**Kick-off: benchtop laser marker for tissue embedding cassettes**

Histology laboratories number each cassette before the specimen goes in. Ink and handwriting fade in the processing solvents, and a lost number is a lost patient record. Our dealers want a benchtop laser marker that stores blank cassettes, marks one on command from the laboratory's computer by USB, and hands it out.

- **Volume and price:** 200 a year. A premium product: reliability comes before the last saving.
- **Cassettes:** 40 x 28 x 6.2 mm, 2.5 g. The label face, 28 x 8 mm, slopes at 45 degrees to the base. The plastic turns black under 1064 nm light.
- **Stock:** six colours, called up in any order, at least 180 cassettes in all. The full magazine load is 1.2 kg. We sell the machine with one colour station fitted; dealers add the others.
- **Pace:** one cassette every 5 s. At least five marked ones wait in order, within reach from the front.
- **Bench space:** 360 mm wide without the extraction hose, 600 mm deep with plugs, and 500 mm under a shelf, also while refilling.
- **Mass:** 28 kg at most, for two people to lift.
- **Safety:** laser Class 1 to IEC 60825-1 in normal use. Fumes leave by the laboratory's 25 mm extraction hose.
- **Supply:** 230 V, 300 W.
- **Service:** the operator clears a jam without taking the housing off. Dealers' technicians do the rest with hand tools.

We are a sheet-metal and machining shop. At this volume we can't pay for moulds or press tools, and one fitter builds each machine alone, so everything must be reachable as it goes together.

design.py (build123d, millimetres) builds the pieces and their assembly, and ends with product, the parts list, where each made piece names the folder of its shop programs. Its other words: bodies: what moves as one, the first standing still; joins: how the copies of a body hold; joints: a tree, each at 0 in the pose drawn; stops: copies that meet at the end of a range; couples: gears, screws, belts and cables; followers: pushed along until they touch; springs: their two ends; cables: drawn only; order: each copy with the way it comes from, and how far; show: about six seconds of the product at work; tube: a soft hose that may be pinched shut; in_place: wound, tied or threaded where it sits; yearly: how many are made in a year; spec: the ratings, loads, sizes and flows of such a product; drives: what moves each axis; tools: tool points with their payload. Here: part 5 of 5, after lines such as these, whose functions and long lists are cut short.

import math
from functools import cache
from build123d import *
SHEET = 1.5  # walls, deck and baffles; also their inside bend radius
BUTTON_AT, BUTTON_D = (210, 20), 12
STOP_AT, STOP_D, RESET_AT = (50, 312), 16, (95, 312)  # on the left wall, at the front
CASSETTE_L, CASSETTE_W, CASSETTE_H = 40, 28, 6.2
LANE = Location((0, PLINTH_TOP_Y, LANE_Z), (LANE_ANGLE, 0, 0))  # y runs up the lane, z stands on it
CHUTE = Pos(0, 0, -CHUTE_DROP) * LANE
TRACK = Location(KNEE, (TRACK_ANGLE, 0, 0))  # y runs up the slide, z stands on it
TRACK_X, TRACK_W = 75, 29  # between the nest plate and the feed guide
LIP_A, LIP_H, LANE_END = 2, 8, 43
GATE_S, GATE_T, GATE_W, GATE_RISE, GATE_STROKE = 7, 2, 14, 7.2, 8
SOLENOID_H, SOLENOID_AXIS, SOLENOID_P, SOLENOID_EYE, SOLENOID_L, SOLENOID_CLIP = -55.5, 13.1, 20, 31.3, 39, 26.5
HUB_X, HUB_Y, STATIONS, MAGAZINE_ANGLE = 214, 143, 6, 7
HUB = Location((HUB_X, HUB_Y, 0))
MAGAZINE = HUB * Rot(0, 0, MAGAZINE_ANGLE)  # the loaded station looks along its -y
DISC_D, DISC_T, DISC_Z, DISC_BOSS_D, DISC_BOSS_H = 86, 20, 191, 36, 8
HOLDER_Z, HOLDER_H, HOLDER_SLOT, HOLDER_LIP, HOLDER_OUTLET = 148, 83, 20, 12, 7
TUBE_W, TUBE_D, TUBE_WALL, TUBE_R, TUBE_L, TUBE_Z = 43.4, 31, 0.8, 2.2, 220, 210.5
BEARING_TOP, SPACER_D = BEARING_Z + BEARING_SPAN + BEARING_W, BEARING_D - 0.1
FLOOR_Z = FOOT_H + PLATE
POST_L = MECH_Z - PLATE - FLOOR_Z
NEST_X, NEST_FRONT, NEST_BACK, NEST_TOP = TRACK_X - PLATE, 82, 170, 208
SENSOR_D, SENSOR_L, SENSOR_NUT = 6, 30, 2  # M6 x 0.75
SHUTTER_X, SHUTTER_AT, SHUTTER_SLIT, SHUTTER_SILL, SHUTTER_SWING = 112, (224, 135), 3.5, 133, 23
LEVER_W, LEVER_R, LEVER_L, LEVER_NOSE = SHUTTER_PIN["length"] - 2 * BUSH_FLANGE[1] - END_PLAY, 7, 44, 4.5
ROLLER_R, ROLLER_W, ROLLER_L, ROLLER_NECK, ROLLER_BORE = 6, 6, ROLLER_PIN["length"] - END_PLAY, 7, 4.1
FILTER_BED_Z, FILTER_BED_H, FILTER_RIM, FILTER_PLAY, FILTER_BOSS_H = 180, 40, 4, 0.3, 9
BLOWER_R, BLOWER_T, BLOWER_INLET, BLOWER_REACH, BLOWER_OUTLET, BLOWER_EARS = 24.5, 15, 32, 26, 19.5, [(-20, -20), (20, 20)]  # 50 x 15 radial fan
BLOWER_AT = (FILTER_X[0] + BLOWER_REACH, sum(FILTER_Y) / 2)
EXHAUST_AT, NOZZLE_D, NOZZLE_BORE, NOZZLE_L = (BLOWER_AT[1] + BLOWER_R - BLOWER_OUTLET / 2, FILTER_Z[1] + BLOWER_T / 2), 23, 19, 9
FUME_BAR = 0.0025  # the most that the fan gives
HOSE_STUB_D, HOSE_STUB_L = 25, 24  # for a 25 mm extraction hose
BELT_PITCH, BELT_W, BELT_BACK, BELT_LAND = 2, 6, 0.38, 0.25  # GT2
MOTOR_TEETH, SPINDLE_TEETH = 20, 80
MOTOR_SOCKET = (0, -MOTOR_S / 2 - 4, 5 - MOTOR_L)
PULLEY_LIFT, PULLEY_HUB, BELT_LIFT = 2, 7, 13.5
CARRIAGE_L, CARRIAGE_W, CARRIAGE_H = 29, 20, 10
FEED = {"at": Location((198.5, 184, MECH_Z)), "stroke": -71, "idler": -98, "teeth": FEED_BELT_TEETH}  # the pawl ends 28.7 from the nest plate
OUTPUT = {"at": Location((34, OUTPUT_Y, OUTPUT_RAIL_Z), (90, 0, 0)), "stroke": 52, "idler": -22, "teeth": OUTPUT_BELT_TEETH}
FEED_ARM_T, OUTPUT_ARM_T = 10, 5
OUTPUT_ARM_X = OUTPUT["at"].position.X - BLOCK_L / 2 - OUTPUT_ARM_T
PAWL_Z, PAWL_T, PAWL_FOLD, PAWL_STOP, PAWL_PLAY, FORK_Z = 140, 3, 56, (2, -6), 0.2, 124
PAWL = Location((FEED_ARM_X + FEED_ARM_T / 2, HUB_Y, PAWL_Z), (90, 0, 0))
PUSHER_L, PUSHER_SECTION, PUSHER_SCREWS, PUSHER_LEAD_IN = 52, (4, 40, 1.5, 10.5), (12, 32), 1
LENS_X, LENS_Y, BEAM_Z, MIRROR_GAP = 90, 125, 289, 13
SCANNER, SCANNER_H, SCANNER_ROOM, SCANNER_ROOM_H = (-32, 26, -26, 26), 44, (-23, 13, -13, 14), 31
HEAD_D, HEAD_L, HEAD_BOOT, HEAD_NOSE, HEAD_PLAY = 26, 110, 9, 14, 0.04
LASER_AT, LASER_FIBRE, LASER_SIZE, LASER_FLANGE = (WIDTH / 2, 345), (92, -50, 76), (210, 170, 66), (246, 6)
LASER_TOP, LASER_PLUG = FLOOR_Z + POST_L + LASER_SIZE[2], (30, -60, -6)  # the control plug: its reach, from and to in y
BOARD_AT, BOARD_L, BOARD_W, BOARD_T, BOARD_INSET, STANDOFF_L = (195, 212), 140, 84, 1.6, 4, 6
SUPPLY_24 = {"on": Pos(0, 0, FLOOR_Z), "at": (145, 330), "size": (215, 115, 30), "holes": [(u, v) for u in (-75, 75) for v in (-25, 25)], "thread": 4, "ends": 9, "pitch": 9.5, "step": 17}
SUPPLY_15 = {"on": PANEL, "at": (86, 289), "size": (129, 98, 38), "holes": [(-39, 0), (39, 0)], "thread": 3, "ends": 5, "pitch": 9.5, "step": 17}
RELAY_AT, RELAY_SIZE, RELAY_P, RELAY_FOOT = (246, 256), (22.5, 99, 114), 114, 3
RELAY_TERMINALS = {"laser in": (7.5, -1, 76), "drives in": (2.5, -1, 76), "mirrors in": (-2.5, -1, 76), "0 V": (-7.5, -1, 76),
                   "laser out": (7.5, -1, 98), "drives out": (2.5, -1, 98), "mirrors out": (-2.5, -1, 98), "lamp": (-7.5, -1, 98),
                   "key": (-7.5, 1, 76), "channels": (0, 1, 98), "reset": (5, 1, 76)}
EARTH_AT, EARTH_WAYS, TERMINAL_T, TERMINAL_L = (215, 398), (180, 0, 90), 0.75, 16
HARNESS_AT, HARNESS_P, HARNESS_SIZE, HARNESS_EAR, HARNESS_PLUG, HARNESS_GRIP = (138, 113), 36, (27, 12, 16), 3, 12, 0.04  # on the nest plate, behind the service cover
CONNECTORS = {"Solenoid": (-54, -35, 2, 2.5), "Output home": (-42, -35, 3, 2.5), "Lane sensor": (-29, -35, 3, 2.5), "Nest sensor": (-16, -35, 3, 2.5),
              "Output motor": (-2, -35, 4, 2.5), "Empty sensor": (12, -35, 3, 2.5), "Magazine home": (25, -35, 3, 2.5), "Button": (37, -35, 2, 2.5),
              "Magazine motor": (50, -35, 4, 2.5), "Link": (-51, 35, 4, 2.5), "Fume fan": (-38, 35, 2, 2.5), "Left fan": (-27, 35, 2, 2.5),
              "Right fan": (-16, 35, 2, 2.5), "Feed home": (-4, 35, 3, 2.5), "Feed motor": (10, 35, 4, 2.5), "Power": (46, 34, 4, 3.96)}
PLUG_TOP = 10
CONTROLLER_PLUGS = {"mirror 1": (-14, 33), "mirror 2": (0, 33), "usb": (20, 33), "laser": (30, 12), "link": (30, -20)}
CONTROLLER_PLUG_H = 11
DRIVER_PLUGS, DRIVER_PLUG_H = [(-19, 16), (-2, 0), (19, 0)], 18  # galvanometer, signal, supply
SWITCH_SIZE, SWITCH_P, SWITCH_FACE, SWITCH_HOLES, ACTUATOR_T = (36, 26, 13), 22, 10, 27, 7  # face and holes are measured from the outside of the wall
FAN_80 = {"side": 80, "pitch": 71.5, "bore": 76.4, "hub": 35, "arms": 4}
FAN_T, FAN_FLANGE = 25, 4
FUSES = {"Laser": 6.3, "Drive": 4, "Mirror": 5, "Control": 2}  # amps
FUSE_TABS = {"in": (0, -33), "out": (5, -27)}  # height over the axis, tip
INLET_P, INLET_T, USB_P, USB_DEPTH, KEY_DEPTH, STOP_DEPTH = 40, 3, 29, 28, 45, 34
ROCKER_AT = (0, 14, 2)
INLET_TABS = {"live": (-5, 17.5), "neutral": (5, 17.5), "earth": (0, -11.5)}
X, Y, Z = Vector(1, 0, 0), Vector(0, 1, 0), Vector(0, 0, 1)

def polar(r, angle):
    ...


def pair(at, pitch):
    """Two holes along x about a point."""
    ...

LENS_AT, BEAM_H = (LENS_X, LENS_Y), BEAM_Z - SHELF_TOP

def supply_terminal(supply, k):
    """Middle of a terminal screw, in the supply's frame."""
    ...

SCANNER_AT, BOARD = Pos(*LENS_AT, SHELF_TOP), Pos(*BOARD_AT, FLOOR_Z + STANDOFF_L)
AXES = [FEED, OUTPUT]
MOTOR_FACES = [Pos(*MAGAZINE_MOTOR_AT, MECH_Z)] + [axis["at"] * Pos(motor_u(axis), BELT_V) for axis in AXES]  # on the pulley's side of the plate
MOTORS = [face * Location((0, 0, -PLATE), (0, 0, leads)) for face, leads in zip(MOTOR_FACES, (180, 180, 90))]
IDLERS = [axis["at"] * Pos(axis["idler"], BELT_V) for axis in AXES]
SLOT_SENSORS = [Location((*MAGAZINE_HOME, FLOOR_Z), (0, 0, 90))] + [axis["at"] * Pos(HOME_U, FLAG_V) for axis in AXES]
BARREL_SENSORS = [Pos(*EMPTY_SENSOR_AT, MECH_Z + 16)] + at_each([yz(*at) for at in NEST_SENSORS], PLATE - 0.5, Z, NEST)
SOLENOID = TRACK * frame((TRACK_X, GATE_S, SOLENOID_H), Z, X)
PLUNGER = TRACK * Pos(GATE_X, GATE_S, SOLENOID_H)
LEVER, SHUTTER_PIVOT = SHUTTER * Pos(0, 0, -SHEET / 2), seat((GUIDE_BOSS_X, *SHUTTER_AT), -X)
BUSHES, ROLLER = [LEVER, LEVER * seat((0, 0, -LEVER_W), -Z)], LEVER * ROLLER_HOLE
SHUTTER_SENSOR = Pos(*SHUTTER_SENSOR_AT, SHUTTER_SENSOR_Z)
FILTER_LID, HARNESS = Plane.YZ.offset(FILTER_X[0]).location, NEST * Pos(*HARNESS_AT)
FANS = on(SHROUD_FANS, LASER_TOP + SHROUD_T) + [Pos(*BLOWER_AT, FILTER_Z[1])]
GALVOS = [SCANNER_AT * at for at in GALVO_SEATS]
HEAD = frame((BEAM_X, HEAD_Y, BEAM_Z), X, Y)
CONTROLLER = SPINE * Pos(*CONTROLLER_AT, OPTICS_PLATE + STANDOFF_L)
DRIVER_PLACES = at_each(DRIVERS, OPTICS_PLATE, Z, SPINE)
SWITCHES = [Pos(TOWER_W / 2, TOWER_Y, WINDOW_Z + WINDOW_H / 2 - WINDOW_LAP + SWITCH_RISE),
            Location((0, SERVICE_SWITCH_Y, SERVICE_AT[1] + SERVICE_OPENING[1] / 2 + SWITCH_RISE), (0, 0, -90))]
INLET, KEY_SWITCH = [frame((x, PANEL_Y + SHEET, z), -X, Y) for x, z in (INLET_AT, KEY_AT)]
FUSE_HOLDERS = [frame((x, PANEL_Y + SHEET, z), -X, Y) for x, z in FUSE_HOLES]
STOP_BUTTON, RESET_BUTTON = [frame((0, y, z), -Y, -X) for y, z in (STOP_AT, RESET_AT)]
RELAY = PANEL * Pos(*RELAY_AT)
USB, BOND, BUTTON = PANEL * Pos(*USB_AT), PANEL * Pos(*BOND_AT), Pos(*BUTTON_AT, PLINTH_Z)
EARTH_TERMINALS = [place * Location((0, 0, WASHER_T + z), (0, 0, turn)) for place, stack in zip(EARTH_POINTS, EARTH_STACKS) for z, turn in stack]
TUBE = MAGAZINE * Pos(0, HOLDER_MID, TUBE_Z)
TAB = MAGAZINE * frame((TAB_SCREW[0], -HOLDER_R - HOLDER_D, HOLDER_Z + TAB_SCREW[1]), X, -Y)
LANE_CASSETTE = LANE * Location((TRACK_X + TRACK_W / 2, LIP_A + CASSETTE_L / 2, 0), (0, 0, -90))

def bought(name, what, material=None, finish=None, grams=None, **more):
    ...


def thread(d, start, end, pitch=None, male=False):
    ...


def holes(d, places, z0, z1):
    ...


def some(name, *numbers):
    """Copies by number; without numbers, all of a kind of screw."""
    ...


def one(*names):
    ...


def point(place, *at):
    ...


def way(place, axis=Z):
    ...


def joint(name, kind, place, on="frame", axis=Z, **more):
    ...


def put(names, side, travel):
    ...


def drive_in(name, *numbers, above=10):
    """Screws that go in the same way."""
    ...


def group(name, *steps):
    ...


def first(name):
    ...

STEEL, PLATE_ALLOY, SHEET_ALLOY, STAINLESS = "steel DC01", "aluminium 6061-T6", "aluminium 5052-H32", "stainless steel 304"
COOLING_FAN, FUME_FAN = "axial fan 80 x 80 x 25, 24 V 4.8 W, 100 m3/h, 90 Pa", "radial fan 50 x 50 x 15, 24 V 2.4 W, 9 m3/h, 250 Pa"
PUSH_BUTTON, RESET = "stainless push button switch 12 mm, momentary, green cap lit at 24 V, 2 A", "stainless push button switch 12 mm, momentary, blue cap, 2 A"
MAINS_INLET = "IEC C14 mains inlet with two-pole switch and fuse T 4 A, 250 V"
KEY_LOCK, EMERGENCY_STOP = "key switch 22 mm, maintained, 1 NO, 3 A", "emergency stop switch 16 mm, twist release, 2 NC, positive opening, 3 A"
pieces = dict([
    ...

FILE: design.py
    bought("Carbon filter", "filter cartridge 89 x 53 x 40, H13 particle stage and activated carbon", "carbon and glass paper", "dark grey plastic", 80),
    bought("Fume fan", FUME_FAN, "PBT-GF30", "black plastic", 16),
    bought("Fume fan rotor", FUME_FAN, "PBT-GF30", "dark grey plastic", 10),
    bought("Cooling fan", COOLING_FAN, "PBT-GF30", "black plastic", 44),
    bought("Cooling fan rotor", COOLING_FAN, "PBT-GF30", "dark grey plastic", 30),
    *[entry for name, what, cap in (("Start button", PUSH_BUTTON, "#2f6b4a"), ("Reset button", RESET, "#2a55a0")) for entry in (
        bought(name, what, STAINLESS, "stainless steel", 5, threads=[thread(BUTTON_D, (0, 0, 0), (0, 0, -12), 0.75, True)]),
        bought(f"{name} cap", what, "PC", f"{cap} plastic", 0.4),
        bought(f"{name} nut", what, "nickel brass", "nickel", 1.1, threads=[thread(BUTTON_D, (0, 0, 0), (0, 0, 3), 0.75)]))],
    bought("Mains inlet", MAINS_INLET, "PA6", "black plastic", 28),
    bought("Mains rocker", MAINS_INLET, "PC", "red plastic", 1.5),
    bought("Key switch", KEY_LOCK, "PA6", "black plastic", 12, threads=[thread(22, (0, 0, -SHEET), (0, 0, -16), 1.5, True)]),
    bought("Key", KEY_LOCK, "zinc alloy", "chrome", 24),

    bought("Key switch nut", KEY_LOCK, "PA6", "grey plastic", 2.5, threads=[thread(22, (0, 0, 0), (0, 0, 5), 1.5)]),
    bought("Key switch contacts", KEY_LOCK, "PA6", "grey plastic", 20),
    bought("Stop button", EMERGENCY_STOP, "PA6", "yellow plastic", 5, threads=[thread(STOP_D, (0, 0, -0.5), (0, 0, -9.5), 1, True)]),
    bought("Stop button head", EMERGENCY_STOP, "PA6", "red plastic", 6),
    bought("Stop button nut", EMERGENCY_STOP, "PA6", "grey plastic", 1.5, threads=[thread(STOP_D, (0, 0, 0), (0, 0, 4), 1)]),
    bought("Stop button contacts", EMERGENCY_STOP, "PA6", "grey plastic", 5),
    bought("USB socket", "panel USB type B socket with lead", "PVC", "black plastic", 14, threads=holes(3, pair((0, 0), USB_P), 0, 7)),
])


def carriage_copies(k, name):
    """What rides on the rail of the feed (0) or the output (1)."""
    return (one(f"{name} carriage", f"{name} arm") + [f"{piece}-{k + 1}" for piece in ("Carriage block", "Belt clamp", "Pusher flag")] + some(f"{name} arm screw")
            + some("Carriage screw", *range(4 * k + 1, 4 * k + 5)) + some("Belt clamp screw", 2 * k + 1, 2 * k + 2) + some("Flag screw", 2 * k + 1, 2 * k + 2))


def motor_steps(k):
    face = MOTOR_FACES[k]
    return [put([f"Stepper motor-{k + 1}", f"Stepper shaft-{k + 1}"], way(face, -Z), 40), drive_in("Motor screw", *range(4 * k + 1, 4 * k + 5)),
            put(some("Motor pulley", k + 1), way(face), 25), drive_in("Pulley set screw", k + 1)]


def axis_steps(k, name, open_screws, covered_screws):
    """A pusher axis, built on its plate."""
    at, n, two = AXES[k]["at"], k + 1, (2 * k + 1, 2 * k + 2)
    up = way(at)
    return [*motor_steps(k + 1), put(one(f"{name} rail", f"{name} carriage"), up, 30), drive_in("Rail screw", *open_screws),
            {**drive_in("Rail screw", *covered_screws), "aside": {f"{name} carriage-1": [AXES[k]["stroke"], 0, 0]}},
            put(some("Buffer", *two), up, 20), drive_in("Buffer screw", *two),
            put(some("Home sensor", n + 1), up, 20), drive_in("Sensor screw", 2 * n + 1, 2 * n + 2),
            put(some("Idler spacer", n), up, 20), put([f"Idler bearing-{n}", f"Idler pulley-{n}"], up, 20), put(some("Idler washer", n), up, 20), drive_in("Idler screw", n),
            {"put": one(f"{name} belt"), "in_place": "threaded"},  # each endless belt is laid over its pulleys with the motor slid in
            put(some("Carriage block", n), up, 30), drive_in("Carriage screw", *range(4 * k + 1, 4 * k + 5)),
            put(some("Belt clamp", n), up, 30), drive_in("Belt clamp screw", *two), put(some("Pusher flag", n), up, 30), drive_in("Flag screw", *two)]


CONNECTOR_COPIES = {"Power": "Power connector-1"}
for ways, kind in ((2, "Two-way"), (3, "Three-way"), (4, "Four-way")):
    for number, use in enumerate([use for use, c in CONNECTORS.items() if c[2:] == (ways, 2.5)], 1):
        CONNECTOR_COPIES[use] = f"{kind} connector-{number}"

ROTOR_NAMES = ["magazine motor", "feed motor", "output motor"]
FEED_STATION = -90 - MAGAZINE_ANGLE
MIRROR_SWING = 10
PUSHER_GAP = LANE_CASSETTE.position.X - CASSETTE_W / 2 - (OUTPUT_ARM_X + OUTPUT_ARM_T + PUSHER_L)
BY_WINDOW, BY_SERVICE_OPENING = [[0, 0, -30], [0, -60, 0]], [[45, 0, 0], [0, 0, -100], [-110, 0, 0]]


def end(place, x, y, z):
    return (place * Pos(x, y, z)).position


def plug(use, across=0):
    x, y, _, _ = CONNECTORS[use]
    return end(BOARD, x + across, y, BOARD_T + PLUG_TOP)


def terminal(supply, k, across=0):
    x, y, z = supply_terminal(supply, k)
    return end(supply["on"] * Pos(*supply["at"]), x + 0.35 * supply["pitch"], y + across, z + 1.5)


def relay_terminal(use):
    x, side, z = RELAY_TERMINALS[use]
    return end(RELAY, x, side * RELAY_SIZE[1] / 2, z)


def housing_socket(across, back=0):
    return end(HARNESS, across, -HARNESS_SIZE[1] / 2, back - HARNESS_SIZE[2] / 2)


def housing_plug(across, up):
    return end(HARNESS, across, up, -HARNESS_SIZE[2] - HARNESS_PLUG)


def inlet_tab(use):
    return end(INLET, *INLET_TABS[use], -32)


def earth(k):
    return end(EARTH_TERMINALS[k], TERMINAL_L, 0, 2)


def switch_lead(k, side):
    return end(SWITCHES[k], side * SWITCH_SIZE[0] / 2, SWITCH_FACE + SWITCH_SIZE[1] / 2, -SWITCH_SIZE[2] / 2)


def fuse_tab(name, tab, across=0):
    return end(FUSE_HOLDERS[list(FUSES).index(name)], across, *FUSE_TABS[tab])


def controller_plug(use):
    return end(CONTROLLER, *CONTROLLER_PLUGS[use], CONTROLLER_PLUG_H)


def driver_plug(k, socket, across=0):
    x, y = DRIVER_PLUGS[socket]
    return end(DRIVER_PLACES[k], x + across, y, DRIVER_PLUG_H)


def laser_socket(y):
    return end(Pos(*LASER_AT, FLOOR_Z + POST_L), LASER_SIZE[0] / 2 + 10, y, 30)


def laser_plug(out):
    return end(Pos(*LASER_AT, FLOOR_Z + POST_L), -LASER_SIZE[0] / 2 - out, LASER_PLUG[1], 32)


def listed(vector):
    return [round(c, 3) for c in vector]


def cable(d, colour, start, runs, finish):
    """Square runs with bends of four diameters. "z40" runs along z to 40; a bare letter runs to the far end's place."""
    corners = [start]
    for run in runs.split():
        corner, axis = list(corners[-1]), "xyz".index(run[0])
        corner[axis] = float(run[1:]) if run[1:] else list(finish)[axis]
        corners.append(Vector(*corner))
    corners[-1], through = finish, []
    for k, (a, b) in enumerate(zip(corners, corners[1:])):
        along = (b - a).normalized()
        a, b = a + along * 4 * d * (k > 0), b - along * 4 * d * (k < len(corners) - 2)
        through += [["frame", listed(p), listed(along)] for p in ([a, b] if (b - a).dot(along) > 1 else [(a + b) / 2 if 0 < k < len(corners) - 2 else (b if k else a)])]
    return {"d": d, "finish": f"{colour} plastic", "through": through}


def delivery_fibre():
    """Half a turn of 100 mm radius, from the source up to its head."""
    start, finish = end(Pos(*LASER_AT, FLOOR_Z + POST_L), *LASER_FIBRE), end(HEAD, 0, 0, HEAD_L + HEAD_BOOT)
    middle, radius = (start + finish) / 2, (start - finish) / 2
    turn = [polar(1, angle) for angle in range(0, 181, 30)]
    return {"d": 6, "finish": "#d8b020 plastic",
            "through": [["frame", listed(middle + radius * c + Y * radius.length * s), listed(Y * c - radius.normalized() * s)] for c, s in turn]}


EARTH_WIRE = "#8cb428"
cables = [
    cable(2.4, "brown", inlet_tab("live"), "y x262 z x", terminal(SUPPLY_24, 8)),  # live
    cable(2.4, "blue", inlet_tab("neutral"), "y x258 z x", terminal(SUPPLY_24, 7)),  # neutral
    cable(2.4, EARTH_WIRE, inlet_tab("earth"), "y392 z x216 y x", earth(3)),  # earth, first to its own screw
    cable(2, EARTH_WIRE, earth(4), "z x y", earth(2)),
    cable(2.4, EARTH_WIRE, earth(1), "x258 z54 y z x", terminal(SUPPLY_24, 6)),
    cable(2, EARTH_WIRE, earth(0), "x44 z92 y x z", housing_socket(10)),
    cable(2, EARTH_WIRE, housing_plug(10, -3), "x4 y2 z218 x y18 z y", earth(5)),
    cable(3, "red", terminal(SUPPLY_24, 2), "x262 z x y", fuse_tab("Laser", "in")),  # 24 V to the fuses, 1.5 mm2
    cable(3, "red", terminal(SUPPLY_24, 1), "x262 z x y", fuse_tab("Drive", "in")),
    cable(3, "red", terminal(SUPPLY_24, 0, 1.6), "x262 z x y", fuse_tab("Mirror", "in")),
    cable(3, "red", terminal(SUPPLY_24, 0, -1.6), "x262 z x y", fuse_tab("Control", "in")),
    cable(2.6, "red", fuse_tab("Laser", "out"), "y308 x283 z196 y x z", relay_terminal("laser in")),  # fused 24 V to the relay's contacts
    cable(2.2, "red", fuse_tab("Drive", "out"), "y304 x279.5 z191 y x z", relay_terminal("drives in")),
    cable(2.4, "red", fuse_tab("Mirror", "out"), "y300 x276 z186 y x z", relay_terminal("mirrors in")),
    cable(2.6, "red", relay_terminal("laser out"), "z146 y310 z x276 y x", laser_socket(-14)),  # switched 24 V to the laser
    cable(2.6, "black", terminal(SUPPLY_24, 4), "x272 y340 z y x", laser_socket(-26)),
    cable(2.2, "red", relay_terminal("drives out"), "z170 x217 y x z", plug("Power", -6)),  # switched 24 V to the stepper drivers and the gate
    cable(2, "orange", fuse_tab("Control", "out", 1.2), "y263 x y z", plug("Power", 6)),  # fused 24 V for logic and fans
    cable(2.2, "black", terminal(SUPPLY_24, 3), "x262 z54 x y z", plug("Power", 2)),
    cable(2.4, "red", relay_terminal("mirrors out"), "z178 y x168 z x", terminal(SUPPLY_15, 4)),  # switched 24 V to the mirror supply
    cable(2.4, "black", terminal(SUPPLY_24, 5, -1.5), "x272 z214 x164 y z x", terminal(SUPPLY_15, 3)),
    cable(1.6, "yellow", fuse_tab("Control", "out", -1.2), "y294 x282 z y316 x y", end(KEY_SWITCH, 0, -15, -KEY_DEPTH)),  # fused 24 V for the relay and the lamp, through the key
    cable(1.6, "yellow", end(KEY_SWITCH, 0, 15, -KEY_DEPTH), "y z324 x z", relay_terminal("key")),
    cable(1.6, "black", terminal(SUPPLY_24, 5, 1.5), "x270 z162 x y z", relay_terminal("0 V")),
    cable(3.2, "yellow", relay_terminal("channels"), "z320 y254 z90 x162 y174 x y z", housing_socket(5)),  # both channels of the stop circuit, out and back: four cores
    cable(2.6, "yellow", housing_plug(5, 3), "x10 y16 z x40 y x", end(STOP_BUTTON, 3, 0, 6 - STOP_DEPTH)),  # two cores, one for each channel
    cable(2.6, "yellow", end(STOP_BUTTON, -3, 0, 6 - STOP_DEPTH), "x48 y76 z x y", switch_lead(1, -1)),
    cable(2.6, "yellow", switch_lead(1, 1), "y x112 z x", switch_lead(0, 1)),
    cable(2.6, "yellow", switch_lead(0, -1), "x14 z y x", housing_plug(-3, 3)),
    cable(2.6, "violet", relay_terminal("reset"), "z318 y248 x124 z86 y174 x y z", housing_socket(0)),  # reset button, two cores
    cable(1.4, "violet", housing_plug(2, -3), "x6 y16 z300 y x30 z x", end(RESET_BUTTON, 2.5, 0, -23)),
    cable(1.4, "violet", housing_plug(-1, -3), "x8 y16 z298 y x30 z x", end(RESET_BUTTON, -2.5, 0, -23)),
    cable(2.6, "orange", relay_terminal("lamp"), "z192 y260 x66 y182 z80 y z", housing_socket(-5, 5)),  # emission lamp, two cores: 24 V from the relay's fourth contact, and 0 V
    cable(2.6, "white", plug("Button"), "z76 x y z", housing_socket(-10)),  # start button, two cores
    cable(3.2, "white", housing_plug(-8, -3), "x28 y z28 x z", end(BUTTON, 0, 0, -18)),  # start button and its lamp, four cores
    cable(3.2, "black", plug("Magazine motor"), "z86 x218 z x y", end(MOTORS[0], *MOTOR_SOCKET)),  # motors, four cores
    cable(3.2, "black", plug("Feed motor"), "z x178 y274 x y", end(MOTORS[1], *MOTOR_SOCKET)),
    cable(3.2, "black", plug("Output motor"), "z x160 y x", end(MOTORS[2], *MOTOR_SOCKET)),
    cable(1.4, "red", plug("Solenoid", -1.25), "z y x", end(SOLENOID, -17, 0, SOLENOID_AXIS + 10.4)),  # gate
    cable(1.4, "black", plug("Solenoid", 1.25), "z x154 y x", end(SOLENOID, -15, 0, SOLENOID_AXIS + 10.4)),
    cable(2, "grey", plug("Magazine home"), "z56 x y160 z y", end(SLOT_SENSORS[0], 3.5, 4.6, 7)),  # sensors, three cores
    cable(2, "grey", plug("Feed home"), "z56 y266 x218 y250 z y x", end(SLOT_SENSORS[1], 3.5, 4.6, 7)),
    cable(2, "grey", plug("Output home"), "z52 x28 z94 y z x", end(SLOT_SENSORS[2], -3.5, 4.6, 7)),
    cable(2, "grey", plug("Empty sensor"), "z72 x y z", end(BARREL_SENSORS[0], 0, 0, -SENSOR_L)),
    cable(2, "grey", plug("Nest sensor"), "z50 x162 z90 x36 z y x", end(BARREL_SENSORS[1], 0, 0, -SENSOR_L)),
    cable(2, "grey", plug("Lane sensor"), "z42 x26 z y x", end(BARREL_SENSORS[2], 0, 0, -SENSOR_L)),
    cable(2, "grey", laser_plug(12), "y257 z108 x84 z82 y186 x y z", end(SHUTTER_SENSOR, 0, 0, -SENSOR_L)),  # shutter, to the laser's interlock input
    cable(1.4, "red", plug("Left fan", -1.25), "z170 y259 x z y", end(FANS[0], -1.25, -FAN_80["side"] / 2, FAN_T - 2)),  # fans
    cable(1.4, "black", plug("Left fan", 1.25), "z172.5 y259 x z y", end(FANS[0], 1.25, -FAN_80["side"] / 2, FAN_T - 2)),
    cable(1.4, "red", plug("Right fan", -1.25), "z y", end(FANS[1], 3.75, -FAN_80["side"] / 2, FAN_T - 2)),
    cable(1.4, "black", plug("Right fan", 1.25), "z y", end(FANS[1], 6.25, -FAN_80["side"] / 2, FAN_T - 2)),
    cable(1.4, "red", plug("Fume fan", -1.25), "z225 y260 x y160 z256 y86 z y", end(FANS[2], -2, BLOWER_R, 3)),
    cable(1.4, "black", plug("Fume fan", 1.25), "z227 y260 x y160 z256 y86 z y", end(FANS[2], 0, BLOWER_R, 3)),
    cable(3, "grey", plug("Link"), "z y272 x44 y x", controller_plug("link")),  # serial link and 5 V
    cable(4.5, "grey", controller_plug("laser"), "x54 y296 x y260 z y", laser_plug(22)),  # laser control
    cable(3.5, "black", controller_plug("usb"), "x z234 y390 z y", end(USB, 0, 0, USB_DEPTH)),  # USB
    cable(2.5, "grey", controller_plug("mirror 1"), "x44 y168 z y x", driver_plug(0, 1)),  # mirror commands and ready signals, screened
    cable(2.5, "grey", controller_plug("mirror 2"), "x48 y168 z150 y z x", driver_plug(1, 1)),
    cable(2.2, "black", driver_plug(0, 0, -3), "x52 z276 y z x", end(SCANNER_AT, -MIRROR_GAP - 9.5, 0, SCANNER_H + 7)),  # galvanometer coil
    cable(2.6, "grey", driver_plug(0, 0, 3), "x52 z y x", end(SCANNER_AT, -MIRROR_GAP - 9.5, 0, SCANNER_H + 14)),  # position detector, screened
    cable(2.2, "black", driver_plug(1, 0, -3), "x46 z y x", end(SCANNER_AT, -9.5, SCANNER[2] - 7, BEAM_H)),
    cable(2.6, "grey", driver_plug(1, 0, 3), "x46 y164 z258 y z x", end(SCANNER_AT, -9.5, SCANNER[2] - 14, BEAM_H)),
    cable(1.6, "red", terminal(SUPPLY_15, 0, -1), "x156 z170 x48 y z x", driver_plug(0, 2, -4)),  # +15 V, 0 V and -15 V
    cable(1.6, "black", terminal(SUPPLY_15, 1, -1), "x158 z168 x40 y z x", driver_plug(0, 2, 0)),
    cable(1.6, "violet", terminal(SUPPLY_15, 2, -1), "x156 y392 x42 z172 y z x", driver_plug(0, 2, 4)),
    cable(1.6, "red", terminal(SUPPLY_15, 0, 1), "x162 z y268 x40 y x", driver_plug(1, 2, -4)),
    cable(1.6, "black", terminal(SUPPLY_15, 1, 1), "x156 y392 x54 z y x", driver_plug(1, 2, 0)),
    cable(1.6, "violet", terminal(SUPPLY_15, 2, 1), "x156 y390 x50 z y x", driver_plug(1, 2, 4)),
    delivery_fibre(),
]

product = {
    "name": "Laser marker for embedding cassettes",
    "yearly": 200,
    "pieces": pieces,
    "bodies": {
        "frame": [],
        "magazine": one("Spindle", "Magazine flag", "Magazine flag screw", "Spindle pulley", "Column", "Hub disc", "Holder", "Holder key", "Outlet tab", "Tab screw")
                    + some("Bearing inner ring", 1, 2) + some("Shaft circlip", 1, 2, 3) + some("Spindle set screw") + some("Disc screw") + some("Holder screw"),
        "tube": one("Tube", "Tube plug", "Cassette stack"),
        "feed": carriage_copies(0, "Feed") + some("Pawl pin", 1, 2) + one("Shutter cam"),
        "pawl": one("Feed pawl"),
        "shutter": one("Shutter", "Shutter lever", "Roller pin") + some("Shutter bush", 1, 2) + some("Shutter screw"),
        "shutter roller": one("Shutter roller"),
        "gate": one("Solenoid plunger", "Gate blade", "Gate pin"),
        "output": carriage_copies(1, "Output") + one("Pusher block"),
        "first mirror": ["Galvanometer rotor-1", "Mirror-1"],
        "second mirror": ["Galvanometer rotor-2", "Mirror-2"],
        "cassette": one("Cassette"),
        **{name: [f"{piece}-{n}" for piece in ("Stepper shaft", "Motor pulley", "Pulley set screw")] for n, name in enumerate(ROTOR_NAMES, 1)},
        "feed idler": ["Idler pulley-1"],
        "output idler": ["Idler pulley-2"],
        "left fan": ["Cooling fan rotor-1"],
        "right fan": ["Cooling fan rotor-2"],
        "fume fan": ["Fume fan rotor-1"],
        "start button": ["Start button cap-1"],
        "reset button": ["Reset button cap-1"],
        "stop button": ["Stop button head-1"],
        "key": ["Key-1"],
        "mains switch": ["Mains rocker-1"],
    },
    "joins": [
        # TIG seams, dressed flush where they show
        *[[f"{a}-1", f"{b}-1", "weld"] for a, b in (("Tower wrap", "Side wrap"), ("Deck", "Tower wrap"), ("Deck", "Side wrap"), ("Seat ring", "Deck"),
                                                    ("Top plate", "Tower wrap"), ("Top plate", "Side wrap"), ("Plinth top", "Side wrap"), ("Plinth top", "Tower wrap"),
                                                    ("Hose stub", "Service cover"))],
        *[[f"Lug-{n}", wall, "weld"] for n, wall in enumerate(one("Side wrap", "Side wrap", "Tower wrap", "Side wrap", "Tower wrap"), 1)],
        *[[f"Switch plate-{n}", "Tower wrap-1", "weld"] for n in (1, 2)],
        *[[f"Cover switch actuator-{n}", cover, "glue"] for n, cover in enumerate(one("Window cover", "Service cover"), 1)],
        *[[f"Clinch nut M3-{n}", "Tower wrap-1" if n <= 4 else "Deck-1", "press"] for n in range(1, 9)],
        *[[f"Clinch nut M4-{n}", sheet, "press"] for n, sheet in enumerate(6 * one("Rear panel") + 2 * one("Tower wrap") + 2 * one("Fin shroud"), 1)],
        *[[f"Captive screw ferrule-{n}", cover, "press"] for n, cover in enumerate(one("Service cover", "Service cover", "Nest cover"), 1)],
        ["Shroud foam-1", "Fin shroud-1", "glue"],
        *[[f"Filter insert-{n}", "Filter holder-1", "press"] for n in range(1, 5)],
        *[[f"Dowel-{2 * k + n}", piece, "press"] for n in (1, 2)
          for k, piece in enumerate(one("Output plate", "Nest plate", "Optics spine", "Optics spine", "Optics shelf", "Head clamp", "Feed guide"))],
        *[[f"Shutter bush-{n}", "Shutter lever-1", "press"] for n in (1, 2)],
        *[[f"Bearing inner ring-{n}", "Spindle-1", "press"] for n in (1, 2)],  # j5 gives up to 0.013 of interference, which isn't drawn
        *[[f"Pawl pin-{n}", "Feed arm-1", "press"] for n in (1, 2)],
        ["Gate pin-1", "Solenoid plunger-1", "press"],
        *[[f"Mirror-{n}", f"Galvanometer rotor-{n}", "glue"] for n in (1, 2)],
        ["Laser head-1", "Head clamp-1", "clamp"],
        ["Housing plug-1", "Housing socket-1", "press"],  # its contacts grip, and its latch is drawn without the barb
        *[[f"Shaft circlip-{n}", "Spindle-1", "snap"] for n in (1, 2, 3)],  # circlips are sprung in with pliers
        ["Bore circlip-1", "Bearing housing-1", "snap"],
        *[[copy, "Motion board-1", "solder"] for copy in CONNECTOR_COPIES.values()],  # only the header is soldered
        ["Holder key-1", "Hub disc-1", "rests"],  # the holder is lifted out by hand
        ["Carbon filter-1", "Filter holder-1", "rests"],
        ["Tube plug-1", "Tube-1", "press"],
        ["Cassette stack-1", "Tube plug-1", "rests"],
    ],
    "joints": [
        joint("magazine", "hinge", HUB * Pos(0, 0, BEARING_TOP)),
        joint("feed", "slide", FEED["at"] * Pos(0, 0, CARRIAGE_H), axis=-X, range=[0, -FEED["stroke"]]),
        joint("pawl", "hinge", PAWL, on="feed", range=[0, PAWL_FOLD], holds_by="load"),  # the stack folds it on the way back, and its tail rights it
        joint("shutter", "hinge", LEVER * Pos(0, 0, -LEVER_W / 2), axis=-Z, range=[0, SHUTTER_SWING]),
        joint("shutter roller", "hinge", ROLLER * Pos(0, 0, ROLLER_L / 2), on="shutter"),
        joint("gate", "slide", PLUNGER, axis=-Z, range=[0, GATE_STROKE]),
        joint("output", "slide", OUTPUT["at"] * Pos(0, 0, CARRIAGE_H), axis=X, range=[0, OUTPUT["stroke"]]),
        joint("first mirror", "hinge", GALVOS[0], range=[-MIRROR_SWING, MIRROR_SWING]),
        joint("second mirror", "hinge", GALVOS[1], range=[-MIRROR_SWING, MIRROR_SWING]),
        joint("tube", "slide", TUBE, on="magazine", range=[0, HOLDER_Z + HOLDER_H - TUBE_Z + 2], lifts_off=True, comes_out=True),
        joint("cassette", "slide", LANE_CASSETTE, axis=Y, range=[0, OUTPUT["stroke"] + CASSETTE_W], lifts_off=True, comes_out=True),
        *[joint(name, "hinge", face) for name, face in zip(ROTOR_NAMES, MOTOR_FACES)],
        *[joint(name, "hinge", place * Pos(0, 0, BELT_LIFT)) for name, place in zip(("feed idler", "output idler"), IDLERS)],
        *[joint(name, "hinge", place) for name, place in zip(("left fan", "right fan", "fume fan"), FANS)],
        joint("start button", "slide", BUTTON, axis=-Z, range=[0, 1.5]),
        joint("reset button", "slide", RESET_BUTTON, axis=-Z, range=[0, 1.5]),
        joint("stop button", "slide", STOP_BUTTON, axis=-Z, range=[0, 4]),
        joint("key", "hinge", KEY_SWITCH, range=[-90, 0]),
        joint("mains switch", "hinge", INLET * Pos(*ROCKER_AT), axis=Y, range=[0, 18]),
    ],
    "stops": [
        *[{"joint": name.lower(), "at": at, "between": [f"{name} carriage-1", f"Buffer-{2 * k + n}"]}
          for k, name in enumerate(("Feed", "Output")) for n, at in ((1, 0), (2, abs(AXES[k]["stroke"])))],
        *[{"joint": "pawl", "at": at, "between": ["Feed pawl-1", "Pawl pin-2"]} for at in (0, PAWL_FOLD)],
        {"joint": "tube", "at": 0, "between": ["Tube-1", "Holder-1"]},
        {"joint": "shutter", "at": 0, "between": ["Shutter-1", "Feed guide-1"]},
        {"joint": "gate", "at": 0, "between": ["Gate blade-1", "Slide-1"]},
        {"joint": "gate", "at": GATE_STROKE, "between": ["Solenoid plunger-1", "Solenoid-1"]},
    ],
    "couples": [
        {"follows": "magazine motor", "drive": "magazine", "ratio": SPINDLE_TEETH / MOTOR_TEETH, "between": ["Motor pulley-1", "Spindle pulley-1"], "belt": "Magazine belt-1"},
        *[couple for k, name in enumerate(("feed", "output")) for couple in (
            {"follows": f"{name} motor", "drive": name, "ratio": math.copysign(360 / (MOTOR_TEETH * BELT_PITCH), AXES[k]["stroke"]),
             "between": [f"Motor pulley-{k + 2}", f"Belt clamp-{k + 1}"], "belt": f"{name.title()} belt-1"},
            {"follows": f"{name} idler", "drive": f"{name} motor", "between": [f"Idler pulley-{k + 1}", f"Motor pulley-{k + 2}"], "belt": f"{name.title()} belt-1"})],
    ],
    "followers": [{"joint": "shutter", "between": ["Shutter roller-1", "Shutter cam-1"], "toward": -1}],
    "springs": [{"copy": "Solenoid spring-1", "from": ["frame", point(PLUNGER, 0, 0, SOLENOID_L / 2)], "to": ["gate", point(PLUNGER, 0, 0, SOLENOID_CLIP + GATE_STROKE)]}],
    "drives": [
        {"joint": "magazine", "by": ["Stepper motor-1", "Stepper shaft-1"], "rated": 0.8, "peak": 1.2, "speed": 240},
        {"joint": "feed", "by": ["Stepper motor-2", "Stepper shaft-2"], "rated": 15, "peak": 20, "speed": 150},  # limited by the motor's current
        {"joint": "gate", "by": ["Solenoid-1", "Solenoid plunger-1"], "rated": 3, "peak": 3, "speed": 160},
        {"joint": "output", "by": ["Stepper motor-3", "Stepper shaft-3"], "rated": 10, "peak": 15, "speed": 150},
        *[{"joint": name, "by": [f"Galvanometer-{n}", f"Galvanometer rotor-{n}"], "rated": 0.005, "peak": 0.02, "speed": 600} for n, name in enumerate(("first mirror", "second mirror"), 1)],
    ],
    "tools": [{"on": "Hub disc-1", "at": point(HUB, 0, 0, DISC_Z + DISC_T), "payload_kg": 1.2},  # six holders with full tubes
              {"on": "Pusher block-1", "at": point(LANE, TRACK_X - 1, LIP_A + CASSETTE_L / 2, CASSETTE_H / 2), "payload_kg": 0.02}],
    # Rails
    #   100-240 V, 3.5 A: fused and switched inlet to the main supply. Earth goes to its own stud on the rear panel, on to a screw in the base plate,
    #     and from there to the supply and, by the housing's plug, to the housing's lug.
    #   24 V, 14.6 A, main supply: four wires of 1.5 mm2 go to the four fuses in the rear panel, and nothing else hangs on it.
    #     Control, F 2 A: always on for the motion board's 5 V converter and the three fans (0.8 A), and through the 3 A key switch for the safety relay (0.1 A).
    #       The relay's fourth contact passes it on to the start button's lamp, which is the emission warning. The thinnest core, 0.25 mm2, bears 4 A.
    #   24 V behind the other three fuses, each on one of the relay's 8 A double contacts; with all six drives and the laser behind them, these take 12 A at most:
    #     Laser, F 6.3 A, 1 mm2: 5 A.
    #     Drive, F 4 A, 0.5 mm2: motion board 2.5 A, for the solenoid's MOSFET (0.5 A) and three DRV8825 drivers. They are set to 0.7 A a phase for the feed,
    #       0.55 for the output and 1.7 for the magazine, whose stick-on heat sink is left out
    #     Mirror, F 5 A, 0.75 mm2: mirror supply 4.4 A.
    #   Stop circuit: two channels, each from the housing's plug through the stop button and both cover switches in series, and back.
    #     The relay checks its own contacts and both channels, and closes again only when the reset button is pressed and let go.
    #   +-15 V, 3.3 A a rail, mirror supply: two servo drivers of 1.5 A peak, each with a cable for its galvanometer's coil and one for its position detector.
    #   5 V, 1 A, motion board: its controller, three home sensors, three cassette sensors, the start button and, by the link, the marking controller.
    #   The shutter sensor holds the laser's own interlock input high while the shutter is down; the marking controller reads it too, and halts unless it drops at each stroke.
    #   The marking controller takes USB from the rear panel, and commands the drivers and the laser. It gates the beam off unless both drivers signal ready,
    #     and on the laser's temperature alarm. No cable crosses a joint.
    # The looms' ties, and the slack of the housing's wiring behind the service cover, are left out
    "cables": cables,
    "order": [
        first("Base plate-1"),
        put(some("Rubber foot", 1, 2, 3, 4), -Z, 20), drive_in("Foot screw"),
        put(some("Pilot post", 1, 2, 3, 4) + some("Post", 1, 2, 3, 4), Z, 20), drive_in("Post screw", *range(1, 9)),
        put(one("Main supply"), Z, 100), drive_in("Main supply screw"),
        put(some("Toothed washer", 1), Z, 100), *[put(some("Earth terminal", n), Z, 100) for n in (1, 2, 3)], drive_in("Earth screw"),
        put(some("Home sensor", 1), Z, 100), drive_in("Sensor screw", 1, 2),
        group("board", first("Motion board-1"), put(list(CONNECTOR_COPIES.values()), Z, 15)),
        put(some("Standoff", 1, 2, 3, 4), Z, 100), put(["@board"], Z, 100), drive_in("Board screw", 1, 2, 3, 4),
        group("output axis", first("Output plate-1"), put(some("Dowel", 1, 2), -Z, 15), *axis_steps(1, "Output", (8, 9), (6, 7)),
              put(one("Output arm"), -Y, 60), drive_in("Output arm screw", 1, 2), put(one("Pusher block"), X, 60), drive_in("Output arm screw", 3, 4)),
        put(["@output axis"], Z, 100), drive_in("Upright screw", 1, 2),
        group("gate", {"put": one("Solenoid", "Solenoid plunger", "Solenoid spring")}, put(one("Gate blade"), way(TRACK), 20), put(one("Gate pin"), way(TRACK, Y), 15)),
        group("nest", first("Nest plate-1"), put(some("Dowel", 3, 4), -Z, 15), put(one("Slide"), X, 40), drive_in("Slide screw", 1, 2), drive_in("Slide screw", 3),
              put(["@gate"], way(TRACK, -Z), 70), drive_in("Solenoid screw"),
              put(some("Cassette sensor", 2, 3), -X, 20), put(some("Sensor nut", 2, 3), -X, 30),
              put(one("Feed baffle"), Y, 10), drive_in("Baffle screw", 3, 4), put(one("Housing socket"), -X, 20), drive_in("Socket screw")),
        put(["@nest"], Z, 150), drive_in("Upright screw", 3, 4), drive_in("Slide foot screw"),
        group("spindle", first("Spindle-1"), put(["Bearing inner ring-2", "Bearing outer ring-2"], -Z, 50), put(some("Shaft circlip", 2), Z, 130),
              put(one("Bearing spacer"), -Z, 40), put(["Bearing inner ring-1", "Bearing outer ring-1"], -Z, 20), put(some("Shaft circlip", 1), -Z, 10),
              put(one("Bearing housing"), -Z, 55), put(one("Bore circlip"), Z, 130), put(one("Magazine flag"), -Z, 20), drive_in("Magazine flag screw")),
        group("mechanism", first("Mechanism plate-1"), put(["@spindle"], -Z, 130), drive_in("Bearing housing screw", above=70),
              put(one("Spindle pulley"), Z, 125), drive_in("Spindle set screw", 1), *motor_steps(0), {"put": one("Magazine belt"), "in_place": "threaded"},
              put(some("Cassette sensor", 1), Z, 30), put(some("Sensor nut", 1), Z, 25), *axis_steps(0, "Feed", (1, 2, 3), (4, 5)),
              group("feed arm", first("Feed arm-1"), put(one("Feed pawl"), Z, 30), put(some("Pawl pin", 1, 2), -Y, 15)),
              put(one("Shutter cam"), Z, 50), put(["@feed arm"], -Y, 70), drive_in("Feed arm screw"),
              group("feed guide", first("Feed guide-1"), put(some("Dowel", 13, 14), -Z, 15)),
              put(["@feed guide"], Z, 50), drive_in("Guide screw"), put(one("Side baffle"), Z, 20), drive_in("Baffle screw", 5, 6),
              put(one("Shutter sensor"), Z, 35), put(some("Sensor nut", 4), Z, 25),
              group("shutter", first("Shutter lever-1"), put(some("Shutter bush", 1), X, 10), put(some("Shutter bush", 2), -X, 10),
                    {"put": one("Shutter roller"), "path": [[0, 3, 0], [0, 0, -20]]}, put(one("Roller pin"), way(ROLLER), 20),
                    put(one("Shutter"), X, 10), drive_in("Shutter screw")),
              put(["@shutter"], Z, 60), put(one("Shutter pin"), -X, 35)),
        put(["@mechanism"], Z, 220), drive_in("Post screw", *range(9, 13)),
        put(one("Beam stop"), Z, 120), drive_in("Baffle screw", 1, 2), drive_in("Baffle screw", 7),
        group("filter", first("Filter holder-1"), put(some("Filter insert", 1, 2), Z, 15), put(some("Filter insert", 3, 4), -X, 15),
              put(one("Fume fan", "Fume fan rotor"), Z, 20), drive_in("Fume fan screw")),
        put(["@filter"], -X, 110), drive_in("Filter holder screw"),
        put(one("Laser source"), Z, 100), drive_in("Post screw", *range(13, 17)),
        group("shroud", first("Fin shroud-1"), put(some("Clinch nut M4", 9, 10), -Y, 10), put(one("Shroud foam"), -Z, 20), drive_in("Fan screw"),
              *[put([f"Cooling fan-{n}", f"Cooling fan rotor-{n}"], Z, 40) for n in (1, 2)], put(some("Fan nut", *range(1, 9)), Z, 15)),
        {"put": ["@shroud"], "path": [[0, -3, 0], [0, 0, 60]]},
        group("optics frame", first("Optics spine-1"), put(some("Dowel", 5, 6), -Z, 15), put(some("Dowel", 7, 8), Z, 15),
              put(some("Standoff", 5, 6, 7, 8), X, 20), put(one("Marking controller"), X, 20), drive_in("Board screw", 5, 6, 7, 8),
              put(some("Mirror driver", 1, 2), X, 20), drive_in("Driver screw"),
              put(one("Optics rib"), X, 40), drive_in("Frame screw", 10, 11, 12)),
        put(["@optics frame"], Z, 250), drive_in("Frame screw", 1, 2, 3, 4),
        *[group(f"galvanometer {n}", {"put": [f"Galvanometer-{n}", f"Galvanometer rotor-{n}"]}, put([f"Mirror-{n}"], way(GALVOS[n - 1]), 10)) for n in (1, 2)],
        group("scan head", first("Scanner block-1"), put(["@galvanometer 1"], Z, 40), drive_in("Galvo set screw", 1),
              put(["@galvanometer 2"], -Y, 40), drive_in("Galvo set screw", 2)),
        group("optics", first("Optics shelf-1"), put(some("Dowel", 9, 10), -Z, 20), put(one("Lens ring"), -Z, 20), drive_in("Lens ring screw"),
              put(one("Lens", "Lens lock ring"), -Z, 20), put(["@scan head"], Z, 20), drive_in("Scanner screw"), put(one("Beam tube"), Y, 20),
              group("head clamp", first("Head clamp-1"), put(some("Dowel", 11, 12), -Z, 15)), put(["@head clamp"], Z, 30), drive_in("Clamp foot screw")),
        put(["@optics"], Z, 50), drive_in("Frame screw", 5, 6, 7, 8, 9),
        put(one("Laser head"), Y, HEAD_L + 15), drive_in("Head clamp screw"),
        group("rear panel", first("Rear panel-1"), put(some("Clinch nut M4", *range(1, 7)), -Y, 10),
              put(one("Mains inlet", "Mains rocker"), Y, 40), drive_in("Inlet screw"), put(some("Inlet nut", 1, 2), -Y, 40),
              put(one("Key switch", "Key"), Y, 25), put(one("Key switch nut"), -Y, 25), put(one("Key switch contacts"), -Y, 25),
              put(one("USB socket"), -Y, 20), drive_in("USB screw"), put(one("Mirror supply"), -Y, 20), drive_in("Mirror supply screw"),
              put(some("Fuse holder", 1, 2, 3, 4), Y, 40), put(some("Fuse holder nut", 1, 2, 3, 4), -Y, 40),
              put([f"{name} fuse-1" for name in FUSES], Y, 30), put(some("Fuse cap", 1, 2, 3, 4), Y, 15),
              put(one("Power relay"), -Y, 20), drive_in("Relay screw"), put(some("Relay nut", 1, 2), -Y, 15), drive_in("Earth stud screw"),
              *[put([copy], -Y, 15) for copy in ("Toothed washer-2", "Earth terminal-4", "Earth nut-1", "Earth terminal-5", "Earth nut-2")]),
        put(["@rear panel"], Y, 130), drive_in("Panel foot screw"), drive_in("Shroud screw"), drive_in("Shroud foot screw"),
        group("tower wrap", first("Tower wrap-1"), put(some("Clinch nut M3", 1, 2, 3, 4), Y, 10), put(some("Clinch nut M4", 7, 8), X, 10)),
        group("deck", first("Deck-1"), put(some("Clinch nut M3", 5, 6, 7, 8), way(CHUTE, -Z), 10), put(one("Seat ring"), -Z, 20)),

        group("housing", first("@tower wrap"), put(some("Switch plate", 1, 2), Z, 150), put(some("Lug", 5), Z, 120), put(["@deck"], X, 180), put(one("Side wrap"), -Z, 350),
              put(one("Plinth top"), X, 180), put(one("Top plate"), Z, 20), put(some("Lug", 1, 2, 3, 4), -Z, 20),
              # The weldment is tapped, dressed and coated here, and wired from below
              *[put([copy], -Z, 30) for copy in ("Toothed washer-3", "Earth terminal-6")], drive_in("Housing earth screw"),
              {"put": some("Cover switch", 1), "path": BY_WINDOW}, {"put": some("Cover switch", 2), "path": BY_SERVICE_OPENING}, drive_in("Switch screw"), put(one("Chin"), -Y, 40), drive_in("Chin screw"),
              group("window cover", first("Window cover-1"), put(some("Cover switch actuator", 1), Y, 10)), put(["@window cover"], -Y, 20), drive_in("Window screw"),
              put(one("Stop button", "Stop button head"), -X, 20), put(one("Reset button", "Reset button cap"), -X, 30),
              *[{"put": [copy], "path": BY_SERVICE_OPENING} for copy in one("Stop button nut", "Stop button contacts", "Reset button nut")],
              put(one("Start button", "Start button cap"), Z, 30), put(one("Start button nut"), -Z, 25)),
        put(["@housing"], Z, 350), drive_in("Housing screw"), put(some("Panel washer", *range(1, 7)), Y, 10), drive_in("Panel screw"),
        put(one("Housing plug"), -X, 70), put(one("Carbon filter"), -X, 80), put(one("Filter lid"), -X, 30), drive_in("Filter screw"),
        group("nest cover", first("Nest cover-1"), put(["Captive screw ferrule-3", "Captive screw-3"], -X, 15)),
        {"put": ["@nest cover"], "path": [[-25, 0, 0], [0, -10, 0], [-65, 0, 0]]},
        group("service cover", first("Service cover-1"), put(one("Hose stub"), -X, 10),  # it is coated here
              *[put([f"Captive screw ferrule-{n}", f"Captive screw-{n}"], -X, 15) for n in (1, 2)], put(some("Cover switch actuator", 2), X, 10)),
        put(["@service cover"], -X, 40),
        put(one("Chute"), X, 180), drive_in("Chute screw"),
        {"put": one("Round plate"), "path": [[0, 0, 3], [140, 0, 0]]}, drive_in("Round plate screw"), put(some("Shaft circlip", 3), Z, 100),
        put(one("Column"), Z, 90), drive_in("Spindle set screw", 2, 3), put(one("Hub disc"), Z, 40), drive_in("Disc screw"),
        group("holder", first("Holder-1"), put(one("Holder key"), way(MAGAZINE, Y), 20), drive_in("Holder screw"), put(one("Outlet tab"), way(TAB), 10), drive_in("Tab screw")),
        put(["@holder"], Z, 90),
        group("refill", first("Tube-1"), put(one("Tube plug"), -Z, 45), put(one("Cassette stack"), Z, TUBE_L)),
        put(["@refill"], Z, 30),
        put(one("Cassette"), X, 220),  # in use it comes down the slide
    ],
    "show": [
        {"move": {"magazine": FEED_STATION}, "seconds": 1},
        {"move": {"feed": -FEED["stroke"]}, "seconds": 0.7},
        {"move": {"feed": 0}, "seconds": 0.6},
        {"move": {"first mirror": MIRROR_SWING, "second mirror": -MIRROR_SWING}, "seconds": 0.2},
        {"move": {"first mirror": -MIRROR_SWING}, "seconds": 0.3},
        {"move": {"second mirror": MIRROR_SWING}, "seconds": 0.3},
        {"move": {"first mirror": 0, "second mirror": 0, "gate": GATE_STROKE}, "seconds": 0.3},
        {"move": {"gate": 0, "output": PUSHER_GAP}, "seconds": 0.2},
        {"move": {"output": OUTPUT["stroke"], "cassette": OUTPUT["stroke"] - PUSHER_GAP}, "seconds": 0.7},  # the block pushes it
        {"move": {"output": 0}, "seconds": 0.5},
        {"move": {"magazine": -360}, "seconds": 2.2},
    ],
    "spec": {"grams": 23000,
             "volts": 230, "watts": 300,
             "flows": [{"of": "air", "bar": FUME_BAR, "in": [LENS_X, LENS_Y, NEST_TOP - 10], "out": [*BLOWER_AT, FILTER_BED_Z - 5], "bore": 10},  # nest to cartridge
                       {"of": "air", "bar": FUME_BAR, "in": [*BLOWER_AT, FILTER_BED_Z + FILTER_BED_H + 5], "out": [5 - HOSE_STUB_L, *EXHAUST_AT], "bore": 10}]},  # cartridge to hose
}
